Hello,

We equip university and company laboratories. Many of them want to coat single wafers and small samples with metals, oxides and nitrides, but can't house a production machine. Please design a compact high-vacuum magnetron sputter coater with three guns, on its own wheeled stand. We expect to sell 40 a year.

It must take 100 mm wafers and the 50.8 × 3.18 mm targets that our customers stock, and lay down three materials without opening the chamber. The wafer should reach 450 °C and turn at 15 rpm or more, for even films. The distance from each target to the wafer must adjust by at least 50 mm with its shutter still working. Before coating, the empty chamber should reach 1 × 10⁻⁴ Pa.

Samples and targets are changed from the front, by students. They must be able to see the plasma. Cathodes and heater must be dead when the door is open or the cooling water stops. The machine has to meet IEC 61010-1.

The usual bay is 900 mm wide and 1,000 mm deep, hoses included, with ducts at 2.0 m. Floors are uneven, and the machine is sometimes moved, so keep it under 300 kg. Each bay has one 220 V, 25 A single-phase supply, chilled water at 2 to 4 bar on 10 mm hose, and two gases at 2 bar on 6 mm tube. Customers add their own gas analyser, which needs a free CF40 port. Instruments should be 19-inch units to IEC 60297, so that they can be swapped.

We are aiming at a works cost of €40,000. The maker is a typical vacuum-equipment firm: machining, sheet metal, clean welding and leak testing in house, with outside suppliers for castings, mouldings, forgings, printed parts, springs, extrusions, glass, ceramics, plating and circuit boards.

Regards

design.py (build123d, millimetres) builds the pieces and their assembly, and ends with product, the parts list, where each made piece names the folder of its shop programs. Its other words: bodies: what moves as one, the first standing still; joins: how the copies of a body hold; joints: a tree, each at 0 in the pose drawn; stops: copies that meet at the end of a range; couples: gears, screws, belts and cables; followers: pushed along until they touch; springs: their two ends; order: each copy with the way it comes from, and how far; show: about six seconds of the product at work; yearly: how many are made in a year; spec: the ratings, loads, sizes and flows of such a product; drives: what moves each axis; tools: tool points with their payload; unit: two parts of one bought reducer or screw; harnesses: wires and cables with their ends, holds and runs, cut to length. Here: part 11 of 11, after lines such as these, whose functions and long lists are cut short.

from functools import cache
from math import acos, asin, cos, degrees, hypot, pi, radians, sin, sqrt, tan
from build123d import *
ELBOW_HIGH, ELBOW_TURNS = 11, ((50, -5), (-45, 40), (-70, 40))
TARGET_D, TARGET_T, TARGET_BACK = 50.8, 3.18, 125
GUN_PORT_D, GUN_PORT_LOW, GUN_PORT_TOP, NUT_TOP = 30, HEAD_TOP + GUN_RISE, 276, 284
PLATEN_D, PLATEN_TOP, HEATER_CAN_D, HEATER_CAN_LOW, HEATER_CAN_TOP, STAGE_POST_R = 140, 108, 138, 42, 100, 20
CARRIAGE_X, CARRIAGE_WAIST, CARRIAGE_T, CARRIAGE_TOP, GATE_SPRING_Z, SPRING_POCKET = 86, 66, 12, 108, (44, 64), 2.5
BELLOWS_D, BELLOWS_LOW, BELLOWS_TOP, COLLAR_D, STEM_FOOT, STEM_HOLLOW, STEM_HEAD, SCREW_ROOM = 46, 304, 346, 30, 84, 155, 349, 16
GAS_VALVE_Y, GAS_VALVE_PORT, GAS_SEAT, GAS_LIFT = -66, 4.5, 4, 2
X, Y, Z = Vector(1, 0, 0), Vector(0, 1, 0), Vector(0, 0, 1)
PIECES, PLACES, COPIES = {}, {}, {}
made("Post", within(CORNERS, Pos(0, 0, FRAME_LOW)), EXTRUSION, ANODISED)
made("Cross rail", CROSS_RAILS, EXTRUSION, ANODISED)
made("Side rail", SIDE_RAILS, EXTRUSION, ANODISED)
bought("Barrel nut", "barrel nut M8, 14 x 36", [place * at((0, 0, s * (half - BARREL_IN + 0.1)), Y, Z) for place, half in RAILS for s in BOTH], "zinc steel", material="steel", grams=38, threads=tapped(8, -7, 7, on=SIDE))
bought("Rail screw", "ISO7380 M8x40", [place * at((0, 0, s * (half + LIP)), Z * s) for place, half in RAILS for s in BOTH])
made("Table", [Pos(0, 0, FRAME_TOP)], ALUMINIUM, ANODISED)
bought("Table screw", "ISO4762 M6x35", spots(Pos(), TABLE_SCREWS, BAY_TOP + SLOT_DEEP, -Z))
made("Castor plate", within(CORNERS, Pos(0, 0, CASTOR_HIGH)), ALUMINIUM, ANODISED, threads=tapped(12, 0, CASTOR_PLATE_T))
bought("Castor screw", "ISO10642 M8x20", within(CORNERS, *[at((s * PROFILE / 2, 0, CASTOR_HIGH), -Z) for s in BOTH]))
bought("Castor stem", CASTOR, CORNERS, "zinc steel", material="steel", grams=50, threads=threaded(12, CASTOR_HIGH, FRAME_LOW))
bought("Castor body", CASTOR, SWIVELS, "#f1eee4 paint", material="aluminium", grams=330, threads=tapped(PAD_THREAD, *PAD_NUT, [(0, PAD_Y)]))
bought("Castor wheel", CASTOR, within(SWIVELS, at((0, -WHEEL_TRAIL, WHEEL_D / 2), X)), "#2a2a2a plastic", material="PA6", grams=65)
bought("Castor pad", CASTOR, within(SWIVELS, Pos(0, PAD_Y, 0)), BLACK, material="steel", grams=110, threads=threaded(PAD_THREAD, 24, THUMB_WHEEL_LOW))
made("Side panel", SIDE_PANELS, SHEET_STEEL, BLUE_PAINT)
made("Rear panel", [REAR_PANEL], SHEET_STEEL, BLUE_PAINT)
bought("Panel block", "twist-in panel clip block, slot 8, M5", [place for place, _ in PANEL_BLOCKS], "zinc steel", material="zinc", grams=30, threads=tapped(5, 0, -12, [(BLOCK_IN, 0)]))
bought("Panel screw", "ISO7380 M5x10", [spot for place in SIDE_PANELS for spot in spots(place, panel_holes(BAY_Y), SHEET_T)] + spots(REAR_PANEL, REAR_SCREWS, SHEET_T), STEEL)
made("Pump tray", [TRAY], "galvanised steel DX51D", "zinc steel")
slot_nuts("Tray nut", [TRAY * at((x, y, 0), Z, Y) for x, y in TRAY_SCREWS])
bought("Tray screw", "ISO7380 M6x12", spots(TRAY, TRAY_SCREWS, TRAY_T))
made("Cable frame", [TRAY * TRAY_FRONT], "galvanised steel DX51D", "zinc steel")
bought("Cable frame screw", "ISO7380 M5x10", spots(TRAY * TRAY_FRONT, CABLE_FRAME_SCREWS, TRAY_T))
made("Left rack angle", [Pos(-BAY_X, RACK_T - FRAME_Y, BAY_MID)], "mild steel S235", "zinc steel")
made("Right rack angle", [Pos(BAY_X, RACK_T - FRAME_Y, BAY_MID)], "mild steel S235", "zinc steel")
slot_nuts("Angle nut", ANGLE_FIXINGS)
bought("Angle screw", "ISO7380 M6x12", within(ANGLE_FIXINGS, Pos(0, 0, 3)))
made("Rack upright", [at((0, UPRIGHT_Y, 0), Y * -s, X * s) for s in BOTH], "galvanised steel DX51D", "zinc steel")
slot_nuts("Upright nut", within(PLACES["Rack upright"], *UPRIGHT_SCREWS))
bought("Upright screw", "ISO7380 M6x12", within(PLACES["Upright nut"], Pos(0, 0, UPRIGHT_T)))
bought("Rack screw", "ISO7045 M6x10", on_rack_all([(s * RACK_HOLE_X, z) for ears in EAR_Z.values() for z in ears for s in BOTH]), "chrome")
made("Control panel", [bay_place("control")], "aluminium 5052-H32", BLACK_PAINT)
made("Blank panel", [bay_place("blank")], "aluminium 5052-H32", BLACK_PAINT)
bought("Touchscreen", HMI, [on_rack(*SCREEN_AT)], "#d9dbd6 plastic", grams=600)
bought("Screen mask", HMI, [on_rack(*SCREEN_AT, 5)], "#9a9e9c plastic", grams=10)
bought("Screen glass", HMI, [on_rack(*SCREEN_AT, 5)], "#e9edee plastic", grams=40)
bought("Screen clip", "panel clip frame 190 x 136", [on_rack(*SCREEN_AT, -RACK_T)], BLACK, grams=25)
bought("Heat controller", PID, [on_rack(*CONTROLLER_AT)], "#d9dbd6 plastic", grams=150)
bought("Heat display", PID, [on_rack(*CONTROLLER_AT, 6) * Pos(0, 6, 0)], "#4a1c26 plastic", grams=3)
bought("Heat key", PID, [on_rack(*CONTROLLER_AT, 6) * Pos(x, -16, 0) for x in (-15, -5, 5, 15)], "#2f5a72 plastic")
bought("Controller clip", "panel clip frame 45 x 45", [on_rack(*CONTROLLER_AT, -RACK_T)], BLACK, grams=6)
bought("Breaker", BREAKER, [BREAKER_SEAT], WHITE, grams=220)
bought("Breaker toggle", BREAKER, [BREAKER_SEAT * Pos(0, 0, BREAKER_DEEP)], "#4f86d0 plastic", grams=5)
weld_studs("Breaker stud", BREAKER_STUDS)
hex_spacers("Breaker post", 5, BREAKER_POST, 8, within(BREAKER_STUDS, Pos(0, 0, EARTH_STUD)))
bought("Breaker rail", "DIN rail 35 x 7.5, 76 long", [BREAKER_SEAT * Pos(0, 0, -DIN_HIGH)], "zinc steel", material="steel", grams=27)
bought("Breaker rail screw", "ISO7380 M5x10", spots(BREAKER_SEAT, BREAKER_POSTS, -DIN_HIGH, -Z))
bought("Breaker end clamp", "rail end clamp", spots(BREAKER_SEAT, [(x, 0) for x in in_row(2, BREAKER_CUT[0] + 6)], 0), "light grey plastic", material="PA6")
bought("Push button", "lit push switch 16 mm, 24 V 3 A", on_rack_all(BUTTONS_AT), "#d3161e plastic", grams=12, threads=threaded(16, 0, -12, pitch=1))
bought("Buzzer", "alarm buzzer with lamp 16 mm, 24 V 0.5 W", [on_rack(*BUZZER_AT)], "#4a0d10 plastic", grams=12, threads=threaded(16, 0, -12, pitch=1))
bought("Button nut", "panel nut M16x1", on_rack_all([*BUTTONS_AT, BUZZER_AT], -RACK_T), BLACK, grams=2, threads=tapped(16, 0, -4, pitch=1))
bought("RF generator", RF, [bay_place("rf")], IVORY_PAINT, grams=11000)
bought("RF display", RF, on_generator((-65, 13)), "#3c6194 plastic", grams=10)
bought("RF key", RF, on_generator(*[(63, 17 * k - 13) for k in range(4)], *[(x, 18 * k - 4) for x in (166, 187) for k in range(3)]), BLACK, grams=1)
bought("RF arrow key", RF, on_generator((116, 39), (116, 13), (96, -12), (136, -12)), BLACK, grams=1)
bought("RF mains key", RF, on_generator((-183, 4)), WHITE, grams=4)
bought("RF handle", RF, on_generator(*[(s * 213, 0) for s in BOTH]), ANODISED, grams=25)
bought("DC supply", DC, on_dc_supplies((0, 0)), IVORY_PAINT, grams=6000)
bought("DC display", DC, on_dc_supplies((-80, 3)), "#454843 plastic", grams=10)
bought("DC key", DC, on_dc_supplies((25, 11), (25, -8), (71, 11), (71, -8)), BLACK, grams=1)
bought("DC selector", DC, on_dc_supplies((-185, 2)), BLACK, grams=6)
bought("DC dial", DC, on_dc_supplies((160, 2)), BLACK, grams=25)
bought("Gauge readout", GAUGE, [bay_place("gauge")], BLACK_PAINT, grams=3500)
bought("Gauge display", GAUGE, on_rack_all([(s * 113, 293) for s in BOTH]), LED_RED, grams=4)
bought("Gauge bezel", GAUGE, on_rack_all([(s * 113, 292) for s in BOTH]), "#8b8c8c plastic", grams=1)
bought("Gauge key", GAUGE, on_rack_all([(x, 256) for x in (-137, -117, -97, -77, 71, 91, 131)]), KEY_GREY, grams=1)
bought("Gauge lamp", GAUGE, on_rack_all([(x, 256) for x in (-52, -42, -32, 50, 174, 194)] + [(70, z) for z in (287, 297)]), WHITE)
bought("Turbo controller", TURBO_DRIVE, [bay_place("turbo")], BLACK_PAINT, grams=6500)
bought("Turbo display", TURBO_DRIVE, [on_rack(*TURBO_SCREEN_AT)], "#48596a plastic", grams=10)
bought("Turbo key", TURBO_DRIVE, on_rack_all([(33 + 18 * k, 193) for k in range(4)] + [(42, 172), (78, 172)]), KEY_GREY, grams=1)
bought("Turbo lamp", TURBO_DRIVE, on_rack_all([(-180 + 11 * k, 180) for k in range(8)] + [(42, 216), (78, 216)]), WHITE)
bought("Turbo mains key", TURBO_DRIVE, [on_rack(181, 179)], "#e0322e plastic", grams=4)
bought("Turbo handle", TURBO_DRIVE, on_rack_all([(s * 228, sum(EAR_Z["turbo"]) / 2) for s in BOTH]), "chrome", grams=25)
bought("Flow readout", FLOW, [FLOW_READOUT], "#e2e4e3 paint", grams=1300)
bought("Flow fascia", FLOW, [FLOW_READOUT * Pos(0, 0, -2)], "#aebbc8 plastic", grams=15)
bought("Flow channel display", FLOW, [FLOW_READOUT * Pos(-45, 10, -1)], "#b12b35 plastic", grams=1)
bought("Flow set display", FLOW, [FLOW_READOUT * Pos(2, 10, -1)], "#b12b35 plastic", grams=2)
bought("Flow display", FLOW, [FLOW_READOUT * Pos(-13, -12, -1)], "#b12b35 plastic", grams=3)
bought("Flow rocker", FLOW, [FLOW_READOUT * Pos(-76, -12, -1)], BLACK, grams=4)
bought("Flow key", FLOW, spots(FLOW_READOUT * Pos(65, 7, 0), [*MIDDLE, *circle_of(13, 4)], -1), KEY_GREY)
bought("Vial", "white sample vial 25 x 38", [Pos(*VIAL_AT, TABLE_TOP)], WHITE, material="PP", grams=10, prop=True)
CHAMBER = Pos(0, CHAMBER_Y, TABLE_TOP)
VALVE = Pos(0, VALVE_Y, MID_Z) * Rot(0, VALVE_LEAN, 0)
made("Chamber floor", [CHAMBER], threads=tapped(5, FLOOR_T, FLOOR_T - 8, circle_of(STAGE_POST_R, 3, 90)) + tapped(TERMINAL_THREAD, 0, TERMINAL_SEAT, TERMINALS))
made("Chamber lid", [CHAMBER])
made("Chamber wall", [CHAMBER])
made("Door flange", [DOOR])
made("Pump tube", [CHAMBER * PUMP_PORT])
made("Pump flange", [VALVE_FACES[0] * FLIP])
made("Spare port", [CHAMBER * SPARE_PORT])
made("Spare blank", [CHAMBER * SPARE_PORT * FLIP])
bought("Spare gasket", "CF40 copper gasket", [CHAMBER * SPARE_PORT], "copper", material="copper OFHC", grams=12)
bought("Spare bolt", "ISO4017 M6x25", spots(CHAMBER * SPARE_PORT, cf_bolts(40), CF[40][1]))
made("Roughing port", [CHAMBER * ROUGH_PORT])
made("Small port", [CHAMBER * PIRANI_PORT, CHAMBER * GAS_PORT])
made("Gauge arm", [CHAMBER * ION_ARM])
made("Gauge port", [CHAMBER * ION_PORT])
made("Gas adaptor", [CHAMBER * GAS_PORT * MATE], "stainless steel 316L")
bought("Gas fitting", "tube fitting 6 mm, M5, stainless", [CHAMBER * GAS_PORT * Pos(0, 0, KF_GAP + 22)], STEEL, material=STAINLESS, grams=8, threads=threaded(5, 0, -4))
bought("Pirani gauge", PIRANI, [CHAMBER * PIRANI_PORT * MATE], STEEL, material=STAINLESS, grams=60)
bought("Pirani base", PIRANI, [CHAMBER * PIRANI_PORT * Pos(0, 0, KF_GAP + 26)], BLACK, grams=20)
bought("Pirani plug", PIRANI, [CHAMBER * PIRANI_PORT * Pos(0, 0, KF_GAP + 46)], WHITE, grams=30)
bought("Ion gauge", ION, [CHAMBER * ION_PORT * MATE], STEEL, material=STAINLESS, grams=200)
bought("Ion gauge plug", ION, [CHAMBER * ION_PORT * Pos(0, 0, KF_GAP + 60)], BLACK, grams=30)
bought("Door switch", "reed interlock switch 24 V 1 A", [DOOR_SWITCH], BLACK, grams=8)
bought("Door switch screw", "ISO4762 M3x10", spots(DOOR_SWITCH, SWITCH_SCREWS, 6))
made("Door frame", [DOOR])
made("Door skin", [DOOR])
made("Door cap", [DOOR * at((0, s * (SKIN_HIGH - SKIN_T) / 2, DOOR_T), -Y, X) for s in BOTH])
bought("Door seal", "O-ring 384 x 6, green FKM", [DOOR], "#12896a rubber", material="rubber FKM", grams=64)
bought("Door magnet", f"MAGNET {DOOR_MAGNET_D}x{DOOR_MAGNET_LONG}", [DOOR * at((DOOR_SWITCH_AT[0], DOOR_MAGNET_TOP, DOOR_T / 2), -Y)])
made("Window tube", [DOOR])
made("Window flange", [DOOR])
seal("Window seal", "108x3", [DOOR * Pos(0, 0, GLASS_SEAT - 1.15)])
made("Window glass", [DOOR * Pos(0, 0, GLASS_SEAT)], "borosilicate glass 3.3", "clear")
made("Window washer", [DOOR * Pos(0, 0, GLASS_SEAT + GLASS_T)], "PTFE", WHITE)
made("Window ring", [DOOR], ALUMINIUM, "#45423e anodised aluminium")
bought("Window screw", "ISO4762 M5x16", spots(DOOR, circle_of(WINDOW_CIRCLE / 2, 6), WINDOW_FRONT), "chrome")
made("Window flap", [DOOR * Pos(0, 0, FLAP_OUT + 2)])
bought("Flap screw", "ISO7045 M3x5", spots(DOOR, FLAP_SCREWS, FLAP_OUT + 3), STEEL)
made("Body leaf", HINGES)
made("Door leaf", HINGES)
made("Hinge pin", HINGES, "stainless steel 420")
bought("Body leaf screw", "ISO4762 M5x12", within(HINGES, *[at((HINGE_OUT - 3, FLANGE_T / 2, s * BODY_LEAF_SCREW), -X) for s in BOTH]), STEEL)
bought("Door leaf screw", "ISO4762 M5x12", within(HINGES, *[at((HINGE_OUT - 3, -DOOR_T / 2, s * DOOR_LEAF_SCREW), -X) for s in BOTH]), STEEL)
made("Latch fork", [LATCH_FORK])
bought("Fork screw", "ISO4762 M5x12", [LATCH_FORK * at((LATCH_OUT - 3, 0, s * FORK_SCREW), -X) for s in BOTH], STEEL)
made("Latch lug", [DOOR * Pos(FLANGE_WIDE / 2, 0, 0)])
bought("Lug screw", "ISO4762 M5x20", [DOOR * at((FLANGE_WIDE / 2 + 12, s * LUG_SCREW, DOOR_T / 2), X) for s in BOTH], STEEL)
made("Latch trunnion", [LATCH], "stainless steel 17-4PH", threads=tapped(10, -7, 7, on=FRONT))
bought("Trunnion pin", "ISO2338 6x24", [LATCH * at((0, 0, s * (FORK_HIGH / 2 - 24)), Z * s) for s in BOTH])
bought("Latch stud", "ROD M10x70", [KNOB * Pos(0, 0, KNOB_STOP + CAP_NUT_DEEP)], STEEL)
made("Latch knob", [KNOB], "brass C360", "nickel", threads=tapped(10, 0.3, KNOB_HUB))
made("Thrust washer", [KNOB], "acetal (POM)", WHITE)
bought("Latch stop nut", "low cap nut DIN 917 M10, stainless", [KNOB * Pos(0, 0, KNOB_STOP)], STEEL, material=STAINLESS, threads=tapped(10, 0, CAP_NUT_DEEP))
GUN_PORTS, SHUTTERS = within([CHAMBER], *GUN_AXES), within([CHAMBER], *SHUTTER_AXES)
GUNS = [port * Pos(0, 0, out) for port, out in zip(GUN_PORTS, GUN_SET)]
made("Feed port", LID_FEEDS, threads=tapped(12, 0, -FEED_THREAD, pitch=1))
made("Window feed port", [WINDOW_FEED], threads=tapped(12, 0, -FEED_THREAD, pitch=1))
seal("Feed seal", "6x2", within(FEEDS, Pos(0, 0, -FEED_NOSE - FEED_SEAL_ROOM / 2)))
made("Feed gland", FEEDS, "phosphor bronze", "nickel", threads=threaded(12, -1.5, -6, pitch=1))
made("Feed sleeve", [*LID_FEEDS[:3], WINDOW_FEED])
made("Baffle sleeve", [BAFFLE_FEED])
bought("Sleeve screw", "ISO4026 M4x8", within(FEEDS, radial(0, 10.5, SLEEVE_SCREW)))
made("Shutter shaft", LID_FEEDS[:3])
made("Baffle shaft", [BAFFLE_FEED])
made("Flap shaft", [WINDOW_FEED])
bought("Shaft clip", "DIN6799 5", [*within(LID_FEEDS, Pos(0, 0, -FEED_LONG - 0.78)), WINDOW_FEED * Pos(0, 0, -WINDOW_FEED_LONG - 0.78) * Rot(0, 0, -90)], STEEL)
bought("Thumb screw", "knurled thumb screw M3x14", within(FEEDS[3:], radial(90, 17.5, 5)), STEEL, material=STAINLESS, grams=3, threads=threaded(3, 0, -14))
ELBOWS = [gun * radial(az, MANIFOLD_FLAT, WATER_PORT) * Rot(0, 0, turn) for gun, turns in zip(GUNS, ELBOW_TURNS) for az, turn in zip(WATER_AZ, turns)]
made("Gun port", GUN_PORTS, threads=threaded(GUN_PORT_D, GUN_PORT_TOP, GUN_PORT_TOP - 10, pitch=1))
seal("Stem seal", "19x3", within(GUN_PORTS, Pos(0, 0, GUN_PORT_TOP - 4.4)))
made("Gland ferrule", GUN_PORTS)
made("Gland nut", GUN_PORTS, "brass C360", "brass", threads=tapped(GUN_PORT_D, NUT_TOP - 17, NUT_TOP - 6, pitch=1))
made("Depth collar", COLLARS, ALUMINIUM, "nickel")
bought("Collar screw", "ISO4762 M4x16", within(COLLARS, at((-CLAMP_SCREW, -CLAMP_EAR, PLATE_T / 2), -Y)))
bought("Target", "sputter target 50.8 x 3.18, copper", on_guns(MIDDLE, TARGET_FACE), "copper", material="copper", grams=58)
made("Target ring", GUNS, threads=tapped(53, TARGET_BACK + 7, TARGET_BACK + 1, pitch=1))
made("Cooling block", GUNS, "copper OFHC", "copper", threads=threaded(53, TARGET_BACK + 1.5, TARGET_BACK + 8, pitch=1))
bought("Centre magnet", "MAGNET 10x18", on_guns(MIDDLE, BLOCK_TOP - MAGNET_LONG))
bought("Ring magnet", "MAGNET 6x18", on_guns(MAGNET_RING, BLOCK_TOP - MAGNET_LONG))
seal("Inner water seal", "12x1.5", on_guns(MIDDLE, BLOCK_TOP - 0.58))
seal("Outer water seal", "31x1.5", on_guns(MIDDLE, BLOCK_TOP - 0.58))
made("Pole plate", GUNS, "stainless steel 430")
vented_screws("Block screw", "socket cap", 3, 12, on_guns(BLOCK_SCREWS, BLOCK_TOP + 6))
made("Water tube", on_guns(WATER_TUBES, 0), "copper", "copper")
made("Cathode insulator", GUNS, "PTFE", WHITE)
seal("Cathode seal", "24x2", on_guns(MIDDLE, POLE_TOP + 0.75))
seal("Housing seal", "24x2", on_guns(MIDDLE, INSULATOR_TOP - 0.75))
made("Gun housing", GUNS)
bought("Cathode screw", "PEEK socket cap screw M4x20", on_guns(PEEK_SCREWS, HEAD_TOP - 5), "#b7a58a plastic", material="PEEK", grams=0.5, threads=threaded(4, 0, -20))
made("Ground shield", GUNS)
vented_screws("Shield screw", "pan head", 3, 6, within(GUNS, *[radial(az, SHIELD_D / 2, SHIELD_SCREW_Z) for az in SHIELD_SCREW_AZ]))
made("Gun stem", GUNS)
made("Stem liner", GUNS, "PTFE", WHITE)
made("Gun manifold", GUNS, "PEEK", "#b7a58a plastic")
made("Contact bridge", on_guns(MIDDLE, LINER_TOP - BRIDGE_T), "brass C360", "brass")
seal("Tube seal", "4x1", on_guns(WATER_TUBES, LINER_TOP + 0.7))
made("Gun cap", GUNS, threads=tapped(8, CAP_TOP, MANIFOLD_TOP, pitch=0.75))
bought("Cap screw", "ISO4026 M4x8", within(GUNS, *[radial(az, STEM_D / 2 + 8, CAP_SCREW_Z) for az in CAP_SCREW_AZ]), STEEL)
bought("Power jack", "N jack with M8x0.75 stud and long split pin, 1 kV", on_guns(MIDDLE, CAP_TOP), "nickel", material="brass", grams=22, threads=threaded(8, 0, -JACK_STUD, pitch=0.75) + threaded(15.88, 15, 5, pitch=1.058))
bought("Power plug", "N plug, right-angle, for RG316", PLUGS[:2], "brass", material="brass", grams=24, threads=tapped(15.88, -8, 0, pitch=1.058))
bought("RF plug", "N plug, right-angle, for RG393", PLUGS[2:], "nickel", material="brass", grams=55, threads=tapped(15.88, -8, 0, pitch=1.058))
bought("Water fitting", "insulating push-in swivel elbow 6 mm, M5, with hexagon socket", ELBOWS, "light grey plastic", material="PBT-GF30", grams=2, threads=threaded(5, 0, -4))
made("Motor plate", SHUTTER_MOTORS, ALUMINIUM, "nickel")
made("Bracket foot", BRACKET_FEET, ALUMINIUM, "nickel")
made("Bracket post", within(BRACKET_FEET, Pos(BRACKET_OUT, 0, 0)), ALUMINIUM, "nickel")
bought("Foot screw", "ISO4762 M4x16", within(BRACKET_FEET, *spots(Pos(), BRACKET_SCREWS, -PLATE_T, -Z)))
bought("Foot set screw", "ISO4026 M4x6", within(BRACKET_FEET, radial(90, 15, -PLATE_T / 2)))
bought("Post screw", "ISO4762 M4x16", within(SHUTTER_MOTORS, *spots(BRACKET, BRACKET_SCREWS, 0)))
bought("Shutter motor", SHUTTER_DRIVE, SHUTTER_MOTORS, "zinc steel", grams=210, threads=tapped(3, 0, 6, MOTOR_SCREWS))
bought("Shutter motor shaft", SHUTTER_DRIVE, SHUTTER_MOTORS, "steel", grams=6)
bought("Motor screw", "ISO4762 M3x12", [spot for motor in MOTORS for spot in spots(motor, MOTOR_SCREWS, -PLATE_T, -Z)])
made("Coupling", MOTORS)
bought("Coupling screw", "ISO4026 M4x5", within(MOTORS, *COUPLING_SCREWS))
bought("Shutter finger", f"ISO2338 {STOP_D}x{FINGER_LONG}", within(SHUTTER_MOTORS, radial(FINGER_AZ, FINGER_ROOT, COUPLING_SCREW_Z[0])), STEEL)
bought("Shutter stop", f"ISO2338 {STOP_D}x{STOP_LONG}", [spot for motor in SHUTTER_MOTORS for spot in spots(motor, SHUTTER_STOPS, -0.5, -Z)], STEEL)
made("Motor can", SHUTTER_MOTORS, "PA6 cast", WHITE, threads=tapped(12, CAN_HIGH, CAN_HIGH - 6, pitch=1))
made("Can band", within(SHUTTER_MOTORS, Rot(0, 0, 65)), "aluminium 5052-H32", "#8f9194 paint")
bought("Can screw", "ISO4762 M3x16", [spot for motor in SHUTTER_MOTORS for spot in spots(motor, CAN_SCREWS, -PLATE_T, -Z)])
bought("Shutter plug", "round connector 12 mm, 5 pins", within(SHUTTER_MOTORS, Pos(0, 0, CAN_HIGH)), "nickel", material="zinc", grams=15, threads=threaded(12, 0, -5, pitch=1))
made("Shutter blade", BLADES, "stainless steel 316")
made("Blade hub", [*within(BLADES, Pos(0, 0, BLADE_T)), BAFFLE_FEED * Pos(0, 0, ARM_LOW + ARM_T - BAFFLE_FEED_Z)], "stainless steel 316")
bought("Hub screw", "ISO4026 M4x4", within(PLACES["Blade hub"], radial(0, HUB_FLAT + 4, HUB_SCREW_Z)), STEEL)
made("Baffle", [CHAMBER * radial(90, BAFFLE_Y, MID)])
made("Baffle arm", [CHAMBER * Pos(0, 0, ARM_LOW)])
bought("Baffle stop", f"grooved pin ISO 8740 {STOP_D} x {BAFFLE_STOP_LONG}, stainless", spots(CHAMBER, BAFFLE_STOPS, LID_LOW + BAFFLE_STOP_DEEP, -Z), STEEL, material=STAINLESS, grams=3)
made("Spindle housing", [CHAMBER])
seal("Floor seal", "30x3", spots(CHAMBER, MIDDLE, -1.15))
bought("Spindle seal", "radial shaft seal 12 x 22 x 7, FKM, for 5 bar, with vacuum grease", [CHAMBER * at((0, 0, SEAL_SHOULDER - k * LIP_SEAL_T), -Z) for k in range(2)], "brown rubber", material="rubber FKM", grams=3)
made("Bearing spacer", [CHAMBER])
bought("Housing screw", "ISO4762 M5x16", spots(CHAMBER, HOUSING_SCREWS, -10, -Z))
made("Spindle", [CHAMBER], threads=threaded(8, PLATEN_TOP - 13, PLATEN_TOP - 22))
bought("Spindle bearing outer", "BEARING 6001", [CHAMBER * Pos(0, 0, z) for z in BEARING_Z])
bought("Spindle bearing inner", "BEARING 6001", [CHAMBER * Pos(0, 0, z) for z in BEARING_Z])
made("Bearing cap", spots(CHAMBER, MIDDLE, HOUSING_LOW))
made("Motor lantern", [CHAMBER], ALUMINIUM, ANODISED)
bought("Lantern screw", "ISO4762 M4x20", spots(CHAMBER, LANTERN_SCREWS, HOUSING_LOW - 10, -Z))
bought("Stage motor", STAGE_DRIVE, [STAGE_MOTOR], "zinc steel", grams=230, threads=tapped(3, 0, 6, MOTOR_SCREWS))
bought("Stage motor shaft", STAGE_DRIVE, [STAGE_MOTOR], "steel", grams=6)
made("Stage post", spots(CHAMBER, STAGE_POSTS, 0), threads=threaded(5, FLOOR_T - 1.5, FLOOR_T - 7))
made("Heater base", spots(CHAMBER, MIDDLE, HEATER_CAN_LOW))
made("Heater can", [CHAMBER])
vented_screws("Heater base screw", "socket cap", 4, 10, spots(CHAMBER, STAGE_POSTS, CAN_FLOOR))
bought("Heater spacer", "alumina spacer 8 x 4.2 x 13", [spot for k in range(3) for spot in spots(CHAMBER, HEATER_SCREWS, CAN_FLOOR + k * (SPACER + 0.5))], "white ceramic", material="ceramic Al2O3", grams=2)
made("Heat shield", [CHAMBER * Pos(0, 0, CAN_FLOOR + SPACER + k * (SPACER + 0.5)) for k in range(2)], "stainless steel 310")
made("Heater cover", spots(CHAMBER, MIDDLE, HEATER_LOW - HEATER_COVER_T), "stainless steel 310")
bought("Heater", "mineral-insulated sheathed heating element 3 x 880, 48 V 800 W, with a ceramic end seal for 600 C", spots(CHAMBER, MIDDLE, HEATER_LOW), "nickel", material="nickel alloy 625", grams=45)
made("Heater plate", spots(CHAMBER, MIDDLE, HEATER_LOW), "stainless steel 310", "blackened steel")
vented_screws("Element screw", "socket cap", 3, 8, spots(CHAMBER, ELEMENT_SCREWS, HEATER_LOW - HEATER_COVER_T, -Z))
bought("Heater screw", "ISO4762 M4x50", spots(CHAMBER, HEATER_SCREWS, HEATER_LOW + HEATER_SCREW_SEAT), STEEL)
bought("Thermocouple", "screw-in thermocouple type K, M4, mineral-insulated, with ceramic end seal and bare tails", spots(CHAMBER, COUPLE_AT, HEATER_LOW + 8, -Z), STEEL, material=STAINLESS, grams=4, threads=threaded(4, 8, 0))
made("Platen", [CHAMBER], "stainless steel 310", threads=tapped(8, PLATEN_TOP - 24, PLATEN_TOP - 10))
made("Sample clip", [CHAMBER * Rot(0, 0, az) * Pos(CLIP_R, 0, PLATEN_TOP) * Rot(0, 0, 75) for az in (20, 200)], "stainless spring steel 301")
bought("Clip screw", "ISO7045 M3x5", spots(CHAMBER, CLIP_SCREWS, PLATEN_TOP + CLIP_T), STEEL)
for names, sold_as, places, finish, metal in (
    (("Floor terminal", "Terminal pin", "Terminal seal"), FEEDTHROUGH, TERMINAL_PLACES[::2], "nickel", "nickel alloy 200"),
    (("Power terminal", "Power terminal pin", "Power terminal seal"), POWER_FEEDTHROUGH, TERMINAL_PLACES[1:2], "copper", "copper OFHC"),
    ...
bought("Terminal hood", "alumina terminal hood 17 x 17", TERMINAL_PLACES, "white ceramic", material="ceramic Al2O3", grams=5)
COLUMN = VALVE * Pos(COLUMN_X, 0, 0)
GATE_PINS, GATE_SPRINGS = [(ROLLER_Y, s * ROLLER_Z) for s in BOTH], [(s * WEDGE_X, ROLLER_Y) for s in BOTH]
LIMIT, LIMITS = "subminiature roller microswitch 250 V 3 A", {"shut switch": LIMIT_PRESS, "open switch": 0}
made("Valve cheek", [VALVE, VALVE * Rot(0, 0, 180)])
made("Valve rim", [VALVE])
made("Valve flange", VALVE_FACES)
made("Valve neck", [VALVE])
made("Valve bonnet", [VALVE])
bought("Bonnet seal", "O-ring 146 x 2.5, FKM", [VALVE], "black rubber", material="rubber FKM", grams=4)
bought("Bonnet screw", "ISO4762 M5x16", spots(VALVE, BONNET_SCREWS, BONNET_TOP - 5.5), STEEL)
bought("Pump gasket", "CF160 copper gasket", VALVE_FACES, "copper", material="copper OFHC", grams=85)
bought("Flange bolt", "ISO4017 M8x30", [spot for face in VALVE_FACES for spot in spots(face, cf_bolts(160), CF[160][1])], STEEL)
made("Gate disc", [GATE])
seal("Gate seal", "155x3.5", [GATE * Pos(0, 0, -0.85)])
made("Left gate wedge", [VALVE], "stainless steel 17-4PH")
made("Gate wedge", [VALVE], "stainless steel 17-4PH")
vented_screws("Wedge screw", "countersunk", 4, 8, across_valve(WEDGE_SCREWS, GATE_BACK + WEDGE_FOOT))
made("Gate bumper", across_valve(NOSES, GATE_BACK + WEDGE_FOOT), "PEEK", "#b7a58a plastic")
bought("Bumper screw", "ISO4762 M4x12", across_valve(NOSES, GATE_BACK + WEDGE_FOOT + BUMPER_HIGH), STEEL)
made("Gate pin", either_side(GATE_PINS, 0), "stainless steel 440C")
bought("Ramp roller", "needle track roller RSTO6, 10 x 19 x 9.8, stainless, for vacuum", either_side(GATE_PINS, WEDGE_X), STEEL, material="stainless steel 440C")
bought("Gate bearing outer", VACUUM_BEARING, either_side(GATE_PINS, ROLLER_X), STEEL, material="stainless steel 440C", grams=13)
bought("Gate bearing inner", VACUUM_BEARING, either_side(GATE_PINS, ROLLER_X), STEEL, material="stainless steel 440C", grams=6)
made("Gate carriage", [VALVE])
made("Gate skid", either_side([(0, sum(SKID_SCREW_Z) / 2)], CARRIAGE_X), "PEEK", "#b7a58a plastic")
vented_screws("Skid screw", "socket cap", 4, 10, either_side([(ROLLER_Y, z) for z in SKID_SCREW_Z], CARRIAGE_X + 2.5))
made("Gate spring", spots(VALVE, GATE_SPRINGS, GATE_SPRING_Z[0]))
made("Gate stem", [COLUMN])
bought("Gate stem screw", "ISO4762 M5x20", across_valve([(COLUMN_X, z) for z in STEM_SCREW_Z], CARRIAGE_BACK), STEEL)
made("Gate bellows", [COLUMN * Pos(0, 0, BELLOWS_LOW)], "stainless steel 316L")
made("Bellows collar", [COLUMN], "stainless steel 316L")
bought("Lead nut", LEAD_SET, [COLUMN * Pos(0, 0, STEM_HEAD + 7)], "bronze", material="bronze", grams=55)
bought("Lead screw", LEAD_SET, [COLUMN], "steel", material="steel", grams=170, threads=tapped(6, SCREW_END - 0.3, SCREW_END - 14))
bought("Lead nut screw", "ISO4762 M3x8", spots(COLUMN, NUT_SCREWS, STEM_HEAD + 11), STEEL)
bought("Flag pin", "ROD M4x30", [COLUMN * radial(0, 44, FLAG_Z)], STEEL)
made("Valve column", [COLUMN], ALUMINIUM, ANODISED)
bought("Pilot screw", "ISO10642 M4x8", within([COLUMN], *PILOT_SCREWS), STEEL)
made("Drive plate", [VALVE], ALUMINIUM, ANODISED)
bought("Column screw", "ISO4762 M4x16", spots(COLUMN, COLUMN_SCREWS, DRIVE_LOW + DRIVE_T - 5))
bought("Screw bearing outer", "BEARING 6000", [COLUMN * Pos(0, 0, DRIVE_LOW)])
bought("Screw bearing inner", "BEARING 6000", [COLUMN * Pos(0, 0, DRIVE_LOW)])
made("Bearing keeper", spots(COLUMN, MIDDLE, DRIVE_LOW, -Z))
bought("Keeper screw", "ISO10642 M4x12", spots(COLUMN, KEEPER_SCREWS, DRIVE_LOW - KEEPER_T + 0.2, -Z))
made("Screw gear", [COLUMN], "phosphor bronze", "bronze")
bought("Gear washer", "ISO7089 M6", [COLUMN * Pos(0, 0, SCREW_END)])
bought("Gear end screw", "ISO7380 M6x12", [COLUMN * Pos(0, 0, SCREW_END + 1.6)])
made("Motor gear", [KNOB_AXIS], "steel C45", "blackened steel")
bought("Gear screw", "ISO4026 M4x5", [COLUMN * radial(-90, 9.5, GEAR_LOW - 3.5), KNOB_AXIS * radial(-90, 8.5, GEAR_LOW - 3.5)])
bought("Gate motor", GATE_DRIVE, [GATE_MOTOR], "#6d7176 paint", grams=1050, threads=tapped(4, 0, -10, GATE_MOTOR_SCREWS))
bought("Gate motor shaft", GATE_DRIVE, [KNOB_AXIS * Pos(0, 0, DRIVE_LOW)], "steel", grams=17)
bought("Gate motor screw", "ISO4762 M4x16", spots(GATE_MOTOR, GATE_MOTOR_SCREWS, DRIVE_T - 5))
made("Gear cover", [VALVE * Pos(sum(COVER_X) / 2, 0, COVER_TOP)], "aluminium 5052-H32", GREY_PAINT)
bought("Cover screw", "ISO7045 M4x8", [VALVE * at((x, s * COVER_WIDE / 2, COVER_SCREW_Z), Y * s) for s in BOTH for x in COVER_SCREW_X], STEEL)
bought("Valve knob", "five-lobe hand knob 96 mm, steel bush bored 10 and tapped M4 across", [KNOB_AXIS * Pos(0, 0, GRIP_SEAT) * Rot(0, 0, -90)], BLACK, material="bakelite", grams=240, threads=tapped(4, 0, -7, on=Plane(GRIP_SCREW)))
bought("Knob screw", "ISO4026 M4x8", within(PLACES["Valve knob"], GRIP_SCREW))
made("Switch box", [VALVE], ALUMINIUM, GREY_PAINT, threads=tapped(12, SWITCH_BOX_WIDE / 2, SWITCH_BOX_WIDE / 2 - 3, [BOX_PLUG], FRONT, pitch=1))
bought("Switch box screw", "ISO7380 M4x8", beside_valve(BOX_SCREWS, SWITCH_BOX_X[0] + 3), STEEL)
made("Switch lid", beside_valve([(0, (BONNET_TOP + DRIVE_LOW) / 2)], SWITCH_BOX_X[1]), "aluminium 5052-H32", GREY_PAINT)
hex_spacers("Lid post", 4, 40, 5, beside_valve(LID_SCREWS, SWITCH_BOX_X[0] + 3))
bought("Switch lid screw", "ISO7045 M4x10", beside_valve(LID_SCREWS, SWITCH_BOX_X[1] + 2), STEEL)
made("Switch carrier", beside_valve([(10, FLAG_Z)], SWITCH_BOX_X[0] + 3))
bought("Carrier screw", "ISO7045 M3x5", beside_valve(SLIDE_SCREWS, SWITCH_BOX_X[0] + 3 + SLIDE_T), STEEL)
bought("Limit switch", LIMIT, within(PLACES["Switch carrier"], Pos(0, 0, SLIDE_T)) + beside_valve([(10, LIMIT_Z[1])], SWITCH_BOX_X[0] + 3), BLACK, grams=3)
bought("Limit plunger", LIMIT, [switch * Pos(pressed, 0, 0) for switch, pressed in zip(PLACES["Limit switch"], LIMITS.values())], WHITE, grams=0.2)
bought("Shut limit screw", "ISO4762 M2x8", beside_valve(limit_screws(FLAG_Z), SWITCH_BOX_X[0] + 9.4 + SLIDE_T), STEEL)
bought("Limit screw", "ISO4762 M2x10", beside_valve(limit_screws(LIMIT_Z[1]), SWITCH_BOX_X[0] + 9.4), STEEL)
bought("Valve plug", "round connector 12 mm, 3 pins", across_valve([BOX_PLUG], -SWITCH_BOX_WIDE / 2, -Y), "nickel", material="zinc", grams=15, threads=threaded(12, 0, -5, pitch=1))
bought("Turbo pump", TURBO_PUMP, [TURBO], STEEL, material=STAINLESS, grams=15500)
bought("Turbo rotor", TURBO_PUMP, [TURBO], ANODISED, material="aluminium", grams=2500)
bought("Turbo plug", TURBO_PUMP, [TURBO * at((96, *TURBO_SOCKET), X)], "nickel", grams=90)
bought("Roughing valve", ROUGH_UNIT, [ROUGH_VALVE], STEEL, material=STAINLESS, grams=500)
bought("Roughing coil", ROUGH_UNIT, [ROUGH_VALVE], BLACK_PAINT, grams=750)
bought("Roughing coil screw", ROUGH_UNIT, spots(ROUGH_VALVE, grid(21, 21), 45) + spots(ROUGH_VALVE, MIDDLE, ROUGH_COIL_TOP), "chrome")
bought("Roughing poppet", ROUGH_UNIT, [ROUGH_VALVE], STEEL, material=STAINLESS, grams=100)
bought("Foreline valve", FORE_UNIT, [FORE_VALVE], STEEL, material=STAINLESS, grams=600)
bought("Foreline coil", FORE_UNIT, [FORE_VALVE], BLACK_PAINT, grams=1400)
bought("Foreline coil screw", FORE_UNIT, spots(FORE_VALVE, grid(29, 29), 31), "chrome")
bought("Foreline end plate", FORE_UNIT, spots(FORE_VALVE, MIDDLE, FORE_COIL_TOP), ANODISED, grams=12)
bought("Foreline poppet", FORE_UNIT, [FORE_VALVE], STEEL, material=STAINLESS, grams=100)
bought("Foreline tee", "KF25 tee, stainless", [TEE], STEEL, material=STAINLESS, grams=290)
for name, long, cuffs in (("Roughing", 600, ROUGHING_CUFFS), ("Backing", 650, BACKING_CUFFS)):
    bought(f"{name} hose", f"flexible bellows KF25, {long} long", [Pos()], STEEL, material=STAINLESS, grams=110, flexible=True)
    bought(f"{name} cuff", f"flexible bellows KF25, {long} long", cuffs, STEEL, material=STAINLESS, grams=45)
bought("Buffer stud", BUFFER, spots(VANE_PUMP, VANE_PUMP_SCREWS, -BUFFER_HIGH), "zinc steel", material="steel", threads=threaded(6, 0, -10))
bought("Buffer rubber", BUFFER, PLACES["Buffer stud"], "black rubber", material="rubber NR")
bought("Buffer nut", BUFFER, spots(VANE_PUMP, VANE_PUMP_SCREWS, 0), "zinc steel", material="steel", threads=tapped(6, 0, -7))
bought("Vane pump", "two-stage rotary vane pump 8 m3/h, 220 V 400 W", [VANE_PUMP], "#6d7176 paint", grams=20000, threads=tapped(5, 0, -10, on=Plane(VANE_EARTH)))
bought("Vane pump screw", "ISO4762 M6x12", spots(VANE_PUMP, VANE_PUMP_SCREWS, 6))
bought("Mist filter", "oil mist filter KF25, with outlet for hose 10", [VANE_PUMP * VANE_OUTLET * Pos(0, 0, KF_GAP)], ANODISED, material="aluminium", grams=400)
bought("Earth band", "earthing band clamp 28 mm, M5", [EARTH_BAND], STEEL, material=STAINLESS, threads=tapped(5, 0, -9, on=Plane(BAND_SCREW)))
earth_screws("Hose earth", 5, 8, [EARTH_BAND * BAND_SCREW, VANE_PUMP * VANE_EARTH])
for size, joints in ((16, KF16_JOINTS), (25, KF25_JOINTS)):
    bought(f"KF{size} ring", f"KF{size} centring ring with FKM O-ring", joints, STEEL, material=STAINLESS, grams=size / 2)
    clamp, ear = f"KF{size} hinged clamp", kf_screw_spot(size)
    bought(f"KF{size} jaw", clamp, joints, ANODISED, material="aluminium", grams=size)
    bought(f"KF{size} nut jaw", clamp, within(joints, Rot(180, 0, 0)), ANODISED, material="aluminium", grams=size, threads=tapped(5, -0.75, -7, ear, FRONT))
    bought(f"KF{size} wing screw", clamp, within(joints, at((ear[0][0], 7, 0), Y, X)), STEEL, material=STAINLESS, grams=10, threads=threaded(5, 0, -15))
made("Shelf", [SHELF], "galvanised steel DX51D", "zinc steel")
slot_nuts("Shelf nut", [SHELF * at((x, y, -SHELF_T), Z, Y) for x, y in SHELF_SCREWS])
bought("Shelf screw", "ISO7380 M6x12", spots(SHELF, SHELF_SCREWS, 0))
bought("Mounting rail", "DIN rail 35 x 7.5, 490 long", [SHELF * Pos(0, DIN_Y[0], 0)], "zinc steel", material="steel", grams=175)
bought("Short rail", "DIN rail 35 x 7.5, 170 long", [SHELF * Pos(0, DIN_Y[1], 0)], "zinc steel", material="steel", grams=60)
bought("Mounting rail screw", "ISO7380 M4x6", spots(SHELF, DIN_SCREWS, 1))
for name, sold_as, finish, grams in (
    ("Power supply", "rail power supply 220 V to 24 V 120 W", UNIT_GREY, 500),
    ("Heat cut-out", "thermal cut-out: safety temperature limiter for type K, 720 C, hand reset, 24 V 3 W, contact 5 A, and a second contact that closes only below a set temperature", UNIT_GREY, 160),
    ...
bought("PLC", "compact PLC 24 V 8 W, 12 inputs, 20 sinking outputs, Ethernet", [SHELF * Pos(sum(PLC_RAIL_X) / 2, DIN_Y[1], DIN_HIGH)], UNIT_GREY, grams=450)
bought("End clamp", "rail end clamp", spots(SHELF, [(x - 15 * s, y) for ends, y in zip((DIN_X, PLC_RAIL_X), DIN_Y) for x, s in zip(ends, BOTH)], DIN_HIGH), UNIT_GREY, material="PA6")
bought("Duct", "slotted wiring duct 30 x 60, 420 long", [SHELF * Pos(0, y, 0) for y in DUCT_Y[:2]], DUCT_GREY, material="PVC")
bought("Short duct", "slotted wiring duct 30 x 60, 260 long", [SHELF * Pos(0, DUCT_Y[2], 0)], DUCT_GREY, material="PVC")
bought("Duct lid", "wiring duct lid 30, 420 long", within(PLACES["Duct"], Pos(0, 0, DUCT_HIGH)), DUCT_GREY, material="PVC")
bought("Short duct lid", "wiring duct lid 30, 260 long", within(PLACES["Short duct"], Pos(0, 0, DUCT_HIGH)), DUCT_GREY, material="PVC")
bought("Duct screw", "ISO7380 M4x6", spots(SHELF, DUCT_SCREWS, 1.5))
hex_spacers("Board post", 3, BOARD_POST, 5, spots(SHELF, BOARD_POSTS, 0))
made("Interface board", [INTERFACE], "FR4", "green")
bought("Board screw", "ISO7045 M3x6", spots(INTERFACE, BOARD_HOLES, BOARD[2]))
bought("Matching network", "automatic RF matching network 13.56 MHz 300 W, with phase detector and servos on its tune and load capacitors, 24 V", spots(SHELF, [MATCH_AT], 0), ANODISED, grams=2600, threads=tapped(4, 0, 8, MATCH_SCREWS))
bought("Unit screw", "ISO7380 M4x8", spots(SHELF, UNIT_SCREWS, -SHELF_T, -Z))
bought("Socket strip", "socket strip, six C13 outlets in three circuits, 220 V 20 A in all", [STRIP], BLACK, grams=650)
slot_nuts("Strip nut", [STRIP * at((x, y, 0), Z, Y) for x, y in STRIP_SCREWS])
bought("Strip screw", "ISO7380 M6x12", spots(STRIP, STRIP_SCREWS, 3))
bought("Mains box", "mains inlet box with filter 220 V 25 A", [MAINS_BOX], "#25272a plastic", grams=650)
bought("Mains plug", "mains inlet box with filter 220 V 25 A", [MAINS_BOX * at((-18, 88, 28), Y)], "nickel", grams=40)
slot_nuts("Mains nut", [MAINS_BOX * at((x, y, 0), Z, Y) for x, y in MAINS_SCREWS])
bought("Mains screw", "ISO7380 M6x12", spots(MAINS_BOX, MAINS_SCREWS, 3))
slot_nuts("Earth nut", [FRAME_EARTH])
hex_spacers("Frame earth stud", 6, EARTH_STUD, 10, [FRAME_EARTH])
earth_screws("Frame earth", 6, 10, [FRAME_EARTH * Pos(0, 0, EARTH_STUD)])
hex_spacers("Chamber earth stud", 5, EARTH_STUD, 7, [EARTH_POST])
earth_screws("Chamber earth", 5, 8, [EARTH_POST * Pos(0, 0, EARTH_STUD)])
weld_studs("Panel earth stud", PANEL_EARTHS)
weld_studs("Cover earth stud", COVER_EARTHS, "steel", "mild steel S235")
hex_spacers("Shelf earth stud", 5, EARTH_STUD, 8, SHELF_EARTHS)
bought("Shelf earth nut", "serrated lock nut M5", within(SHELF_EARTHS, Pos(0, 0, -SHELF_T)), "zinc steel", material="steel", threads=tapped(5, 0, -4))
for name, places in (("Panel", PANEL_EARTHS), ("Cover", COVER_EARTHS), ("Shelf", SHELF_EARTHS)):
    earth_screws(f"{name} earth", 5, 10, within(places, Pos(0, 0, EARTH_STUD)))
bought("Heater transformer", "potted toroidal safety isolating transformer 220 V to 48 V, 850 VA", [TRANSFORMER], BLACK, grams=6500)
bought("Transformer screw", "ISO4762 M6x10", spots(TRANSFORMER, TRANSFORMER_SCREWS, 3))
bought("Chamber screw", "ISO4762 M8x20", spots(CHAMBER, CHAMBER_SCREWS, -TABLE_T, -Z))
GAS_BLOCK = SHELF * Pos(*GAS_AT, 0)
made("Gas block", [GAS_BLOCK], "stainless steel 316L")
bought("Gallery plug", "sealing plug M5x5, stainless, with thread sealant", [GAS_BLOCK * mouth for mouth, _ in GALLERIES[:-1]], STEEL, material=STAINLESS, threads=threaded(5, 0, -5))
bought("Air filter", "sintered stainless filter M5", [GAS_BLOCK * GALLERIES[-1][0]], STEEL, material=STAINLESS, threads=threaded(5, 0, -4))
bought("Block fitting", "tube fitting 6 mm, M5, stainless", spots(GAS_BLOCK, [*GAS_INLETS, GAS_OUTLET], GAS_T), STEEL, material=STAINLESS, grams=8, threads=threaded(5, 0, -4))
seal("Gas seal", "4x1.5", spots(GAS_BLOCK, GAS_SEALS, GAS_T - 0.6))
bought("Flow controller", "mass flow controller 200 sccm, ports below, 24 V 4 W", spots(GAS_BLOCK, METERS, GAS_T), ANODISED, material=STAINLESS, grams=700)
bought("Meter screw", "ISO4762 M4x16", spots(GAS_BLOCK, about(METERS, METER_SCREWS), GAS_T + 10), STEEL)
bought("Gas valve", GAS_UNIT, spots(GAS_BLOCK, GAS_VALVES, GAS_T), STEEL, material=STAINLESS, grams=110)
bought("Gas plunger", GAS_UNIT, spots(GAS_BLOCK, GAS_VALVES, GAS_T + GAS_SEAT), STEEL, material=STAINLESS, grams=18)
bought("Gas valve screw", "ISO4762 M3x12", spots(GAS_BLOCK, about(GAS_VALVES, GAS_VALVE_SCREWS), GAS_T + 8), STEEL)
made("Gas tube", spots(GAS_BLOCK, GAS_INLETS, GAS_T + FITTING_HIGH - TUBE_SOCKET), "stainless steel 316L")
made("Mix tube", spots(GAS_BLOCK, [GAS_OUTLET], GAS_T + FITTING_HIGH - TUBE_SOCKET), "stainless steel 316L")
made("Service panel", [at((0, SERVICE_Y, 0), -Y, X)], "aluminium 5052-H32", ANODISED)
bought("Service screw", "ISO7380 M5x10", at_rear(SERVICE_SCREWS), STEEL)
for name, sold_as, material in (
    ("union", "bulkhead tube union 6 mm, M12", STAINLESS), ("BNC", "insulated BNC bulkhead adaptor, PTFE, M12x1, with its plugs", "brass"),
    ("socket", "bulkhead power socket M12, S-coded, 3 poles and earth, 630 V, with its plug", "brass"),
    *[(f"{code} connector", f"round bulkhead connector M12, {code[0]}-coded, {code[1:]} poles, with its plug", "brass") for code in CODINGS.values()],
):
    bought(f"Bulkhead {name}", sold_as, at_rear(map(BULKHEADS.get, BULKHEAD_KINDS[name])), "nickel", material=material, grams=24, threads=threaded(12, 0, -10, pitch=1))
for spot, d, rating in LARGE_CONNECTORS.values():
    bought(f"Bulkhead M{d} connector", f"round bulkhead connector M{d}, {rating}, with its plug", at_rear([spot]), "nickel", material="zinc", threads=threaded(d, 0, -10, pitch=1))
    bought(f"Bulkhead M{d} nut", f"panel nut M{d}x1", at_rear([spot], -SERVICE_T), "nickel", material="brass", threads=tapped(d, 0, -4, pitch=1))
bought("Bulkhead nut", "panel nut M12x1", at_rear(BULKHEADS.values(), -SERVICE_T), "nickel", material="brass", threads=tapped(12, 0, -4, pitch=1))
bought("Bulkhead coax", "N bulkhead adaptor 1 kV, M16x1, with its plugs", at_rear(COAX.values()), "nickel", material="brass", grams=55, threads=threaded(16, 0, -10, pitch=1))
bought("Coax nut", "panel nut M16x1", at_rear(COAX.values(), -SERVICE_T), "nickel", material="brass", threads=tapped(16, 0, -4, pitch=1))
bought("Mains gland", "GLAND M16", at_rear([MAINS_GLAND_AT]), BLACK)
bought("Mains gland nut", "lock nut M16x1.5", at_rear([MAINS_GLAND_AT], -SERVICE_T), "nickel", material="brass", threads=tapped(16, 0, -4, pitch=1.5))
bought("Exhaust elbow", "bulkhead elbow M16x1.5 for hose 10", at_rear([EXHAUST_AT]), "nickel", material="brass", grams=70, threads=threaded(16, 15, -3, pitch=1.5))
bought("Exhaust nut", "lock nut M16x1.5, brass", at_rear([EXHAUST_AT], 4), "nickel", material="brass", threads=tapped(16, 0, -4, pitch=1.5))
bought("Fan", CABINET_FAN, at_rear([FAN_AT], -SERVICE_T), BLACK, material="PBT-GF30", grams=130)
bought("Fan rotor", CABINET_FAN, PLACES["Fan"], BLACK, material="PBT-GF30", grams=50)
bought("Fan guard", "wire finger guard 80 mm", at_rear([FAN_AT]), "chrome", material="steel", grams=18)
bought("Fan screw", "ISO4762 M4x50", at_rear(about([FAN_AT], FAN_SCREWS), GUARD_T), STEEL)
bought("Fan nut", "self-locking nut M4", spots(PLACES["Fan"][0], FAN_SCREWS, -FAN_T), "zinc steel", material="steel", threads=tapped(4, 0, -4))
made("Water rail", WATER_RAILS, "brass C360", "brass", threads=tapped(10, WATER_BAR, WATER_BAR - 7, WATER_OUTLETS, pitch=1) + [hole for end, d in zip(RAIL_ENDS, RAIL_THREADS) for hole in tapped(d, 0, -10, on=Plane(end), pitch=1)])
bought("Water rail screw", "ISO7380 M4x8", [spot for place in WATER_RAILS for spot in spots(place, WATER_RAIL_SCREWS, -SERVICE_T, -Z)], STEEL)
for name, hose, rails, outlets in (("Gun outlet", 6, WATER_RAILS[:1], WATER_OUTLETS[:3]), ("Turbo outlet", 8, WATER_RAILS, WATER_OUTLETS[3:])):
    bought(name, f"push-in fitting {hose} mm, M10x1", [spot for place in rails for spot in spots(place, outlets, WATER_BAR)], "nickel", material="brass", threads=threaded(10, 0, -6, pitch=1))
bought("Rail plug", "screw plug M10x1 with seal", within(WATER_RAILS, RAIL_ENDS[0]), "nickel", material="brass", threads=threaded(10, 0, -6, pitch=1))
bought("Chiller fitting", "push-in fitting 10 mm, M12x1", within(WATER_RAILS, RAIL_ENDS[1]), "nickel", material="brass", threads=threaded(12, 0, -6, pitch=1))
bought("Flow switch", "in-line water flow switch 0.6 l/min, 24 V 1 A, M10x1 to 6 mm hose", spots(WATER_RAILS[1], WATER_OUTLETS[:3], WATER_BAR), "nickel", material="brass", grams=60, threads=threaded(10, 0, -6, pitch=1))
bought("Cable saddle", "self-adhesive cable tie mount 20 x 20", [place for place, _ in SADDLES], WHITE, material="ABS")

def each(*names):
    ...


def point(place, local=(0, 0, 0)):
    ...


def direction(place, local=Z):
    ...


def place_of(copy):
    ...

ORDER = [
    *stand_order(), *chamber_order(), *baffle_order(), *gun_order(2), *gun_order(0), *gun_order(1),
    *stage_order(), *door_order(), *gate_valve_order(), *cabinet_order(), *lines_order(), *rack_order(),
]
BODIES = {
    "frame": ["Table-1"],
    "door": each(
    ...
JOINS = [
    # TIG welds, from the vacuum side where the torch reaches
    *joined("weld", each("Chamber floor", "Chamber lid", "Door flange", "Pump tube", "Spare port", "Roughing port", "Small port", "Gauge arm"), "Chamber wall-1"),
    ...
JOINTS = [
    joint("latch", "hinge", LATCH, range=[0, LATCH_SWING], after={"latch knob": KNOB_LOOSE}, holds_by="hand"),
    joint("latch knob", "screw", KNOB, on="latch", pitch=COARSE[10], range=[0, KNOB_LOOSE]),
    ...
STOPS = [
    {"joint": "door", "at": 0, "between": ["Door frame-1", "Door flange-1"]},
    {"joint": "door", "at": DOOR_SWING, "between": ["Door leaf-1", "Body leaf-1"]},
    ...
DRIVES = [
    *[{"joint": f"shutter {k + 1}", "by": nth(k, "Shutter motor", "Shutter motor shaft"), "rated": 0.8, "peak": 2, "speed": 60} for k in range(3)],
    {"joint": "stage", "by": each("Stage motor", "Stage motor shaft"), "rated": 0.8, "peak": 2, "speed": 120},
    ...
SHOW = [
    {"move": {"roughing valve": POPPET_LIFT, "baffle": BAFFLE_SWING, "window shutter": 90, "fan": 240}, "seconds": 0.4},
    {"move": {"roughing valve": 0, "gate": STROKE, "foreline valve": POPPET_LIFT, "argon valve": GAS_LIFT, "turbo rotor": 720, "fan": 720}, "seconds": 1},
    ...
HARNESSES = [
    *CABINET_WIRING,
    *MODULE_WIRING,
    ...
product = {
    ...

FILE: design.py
    "pieces": PIECES,
    "bodies": BODIES,
    "joins": JOINS,
    "joints": JOINTS,
    "stops": STOPS,
    "couples": [
        {"follows": "gate screw", "drive": "gate", "ratio": -120, "between": ["Lead screw-1", "Lead nut-1"], "unit": True},
        {"follows": "gate knob", "drive": "gate screw", "ratio": -1, "between": ["Motor gear-1", "Screw gear-1"]},
    ],
    "followers": [
        {"joint": "gate lift", "between": ["Gate bumper-2", "Valve rim-1"], "toward": 1},
        *[{"joint": name, "between": [plunger, "Flag pin-1"], "toward": -1} for name, plunger in zip(LIMITS, each("Limit plunger"))],
    ],
    "springs": [
        {"copy": "Gate bellows-1", "from": ["frame", point(COLUMN, (0, 0, BELLOWS_LOW))], "to": ["gate", point(COLUMN, (0, 0, BELLOWS_TOP))]},
        *[
            {"copy": copy, "from": ["gate lift", point(VALVE, (*spot, GATE_SPRING_Z[0]))], "to": ["gate", point(VALVE, (*spot, GATE_SPRING_Z[1]))]}
            for copy, spot in zip(each("Gate spring"), GATE_SPRINGS)
        ],
    ],
    "harnesses": HARNESSES,
    "drives": DRIVES,
    "tools": [{"on": "Platen-1", "at": point(CHAMBER, (0, 0, PLATEN_TOP)), "payload_kg": 0.5}],
    "order": ORDER,
    "show": SHOW,
    "spec": {
        "grams": 225000,
        "size": [None, 852, None],
        "volts": 220,
        "watts": 4000,
        "mbar": 6e-7,
        "wafer": 100,
        "range_c": [20, 500],
        "rpm": 20,
        "hot": {"Heater-1": 800},  # The sheath, clamped in a plate at 665 C
        "flows": [
            {
                "of": "argon", "bar": 2, "in": point(place_of("Bulkhead union-1"), (0, 0, 10)), "out": point(place_of("Bulkhead union-3"), (0, 0, 10)),
                "open": {"argon valve": GAS_LIFT}, "shut": {"argon valve": 0}, "bore": 1.5,
            },
            {"of": "water", "bar": 4, "in": point(place_of("Chiller fitting-1")), "out": point(place_of("Gun outlet-2")), "bore": 3},
            {"of": "water", "bar": 4, "in": point(ELBOWS[0], (0, 10, ELBOW_HIGH)), "out": point(ELBOWS[1], (0, 10, ELBOW_HIGH)), "bore": 2},
        ],
        "vacuum": each("Chamber wall", "Chamber floor", "Chamber lid", "Door flange", "Door frame", "Door skin", "Valve cheek"),
        "mates": [
            *[[copy, name, point(place_of(copy)), direction(place_of(copy))] for copy, name in (
                ("Pump flange-1", "CF160 flange"), ("Valve flange-2", "CF160 flange"), ("Spare port-1", "CF40 flange"), ("Spare blank-1", "CF40 flange"),
                ("Roughing port-1", "KF25 flange"), ("Gauge port-1", "KF25 flange"), ("Small port-1", "KF16 flange"), ("Gas adaptor-1", "KF16 flange"),
            )],
            ["Gun port-1", "quick coupling 19.05", point(GUN_PORTS[0], (0, 0, GUN_PORT_LOW)), direction(GUN_PORTS[0], -Z)],  # The stem enters from inside
            ["Target ring-1", "gun seat 50.8", point(GUNS[0], (0, 0, TARGET_BACK)), direction(GUNS[0], -Z)],
            ["Platen-1", "wafer pocket 100"],
            ["Gas block-1", "MFC down port 80 base", point(place_of("Flow controller-1")), direction(GAS_BLOCK)],
        ],
    },
}
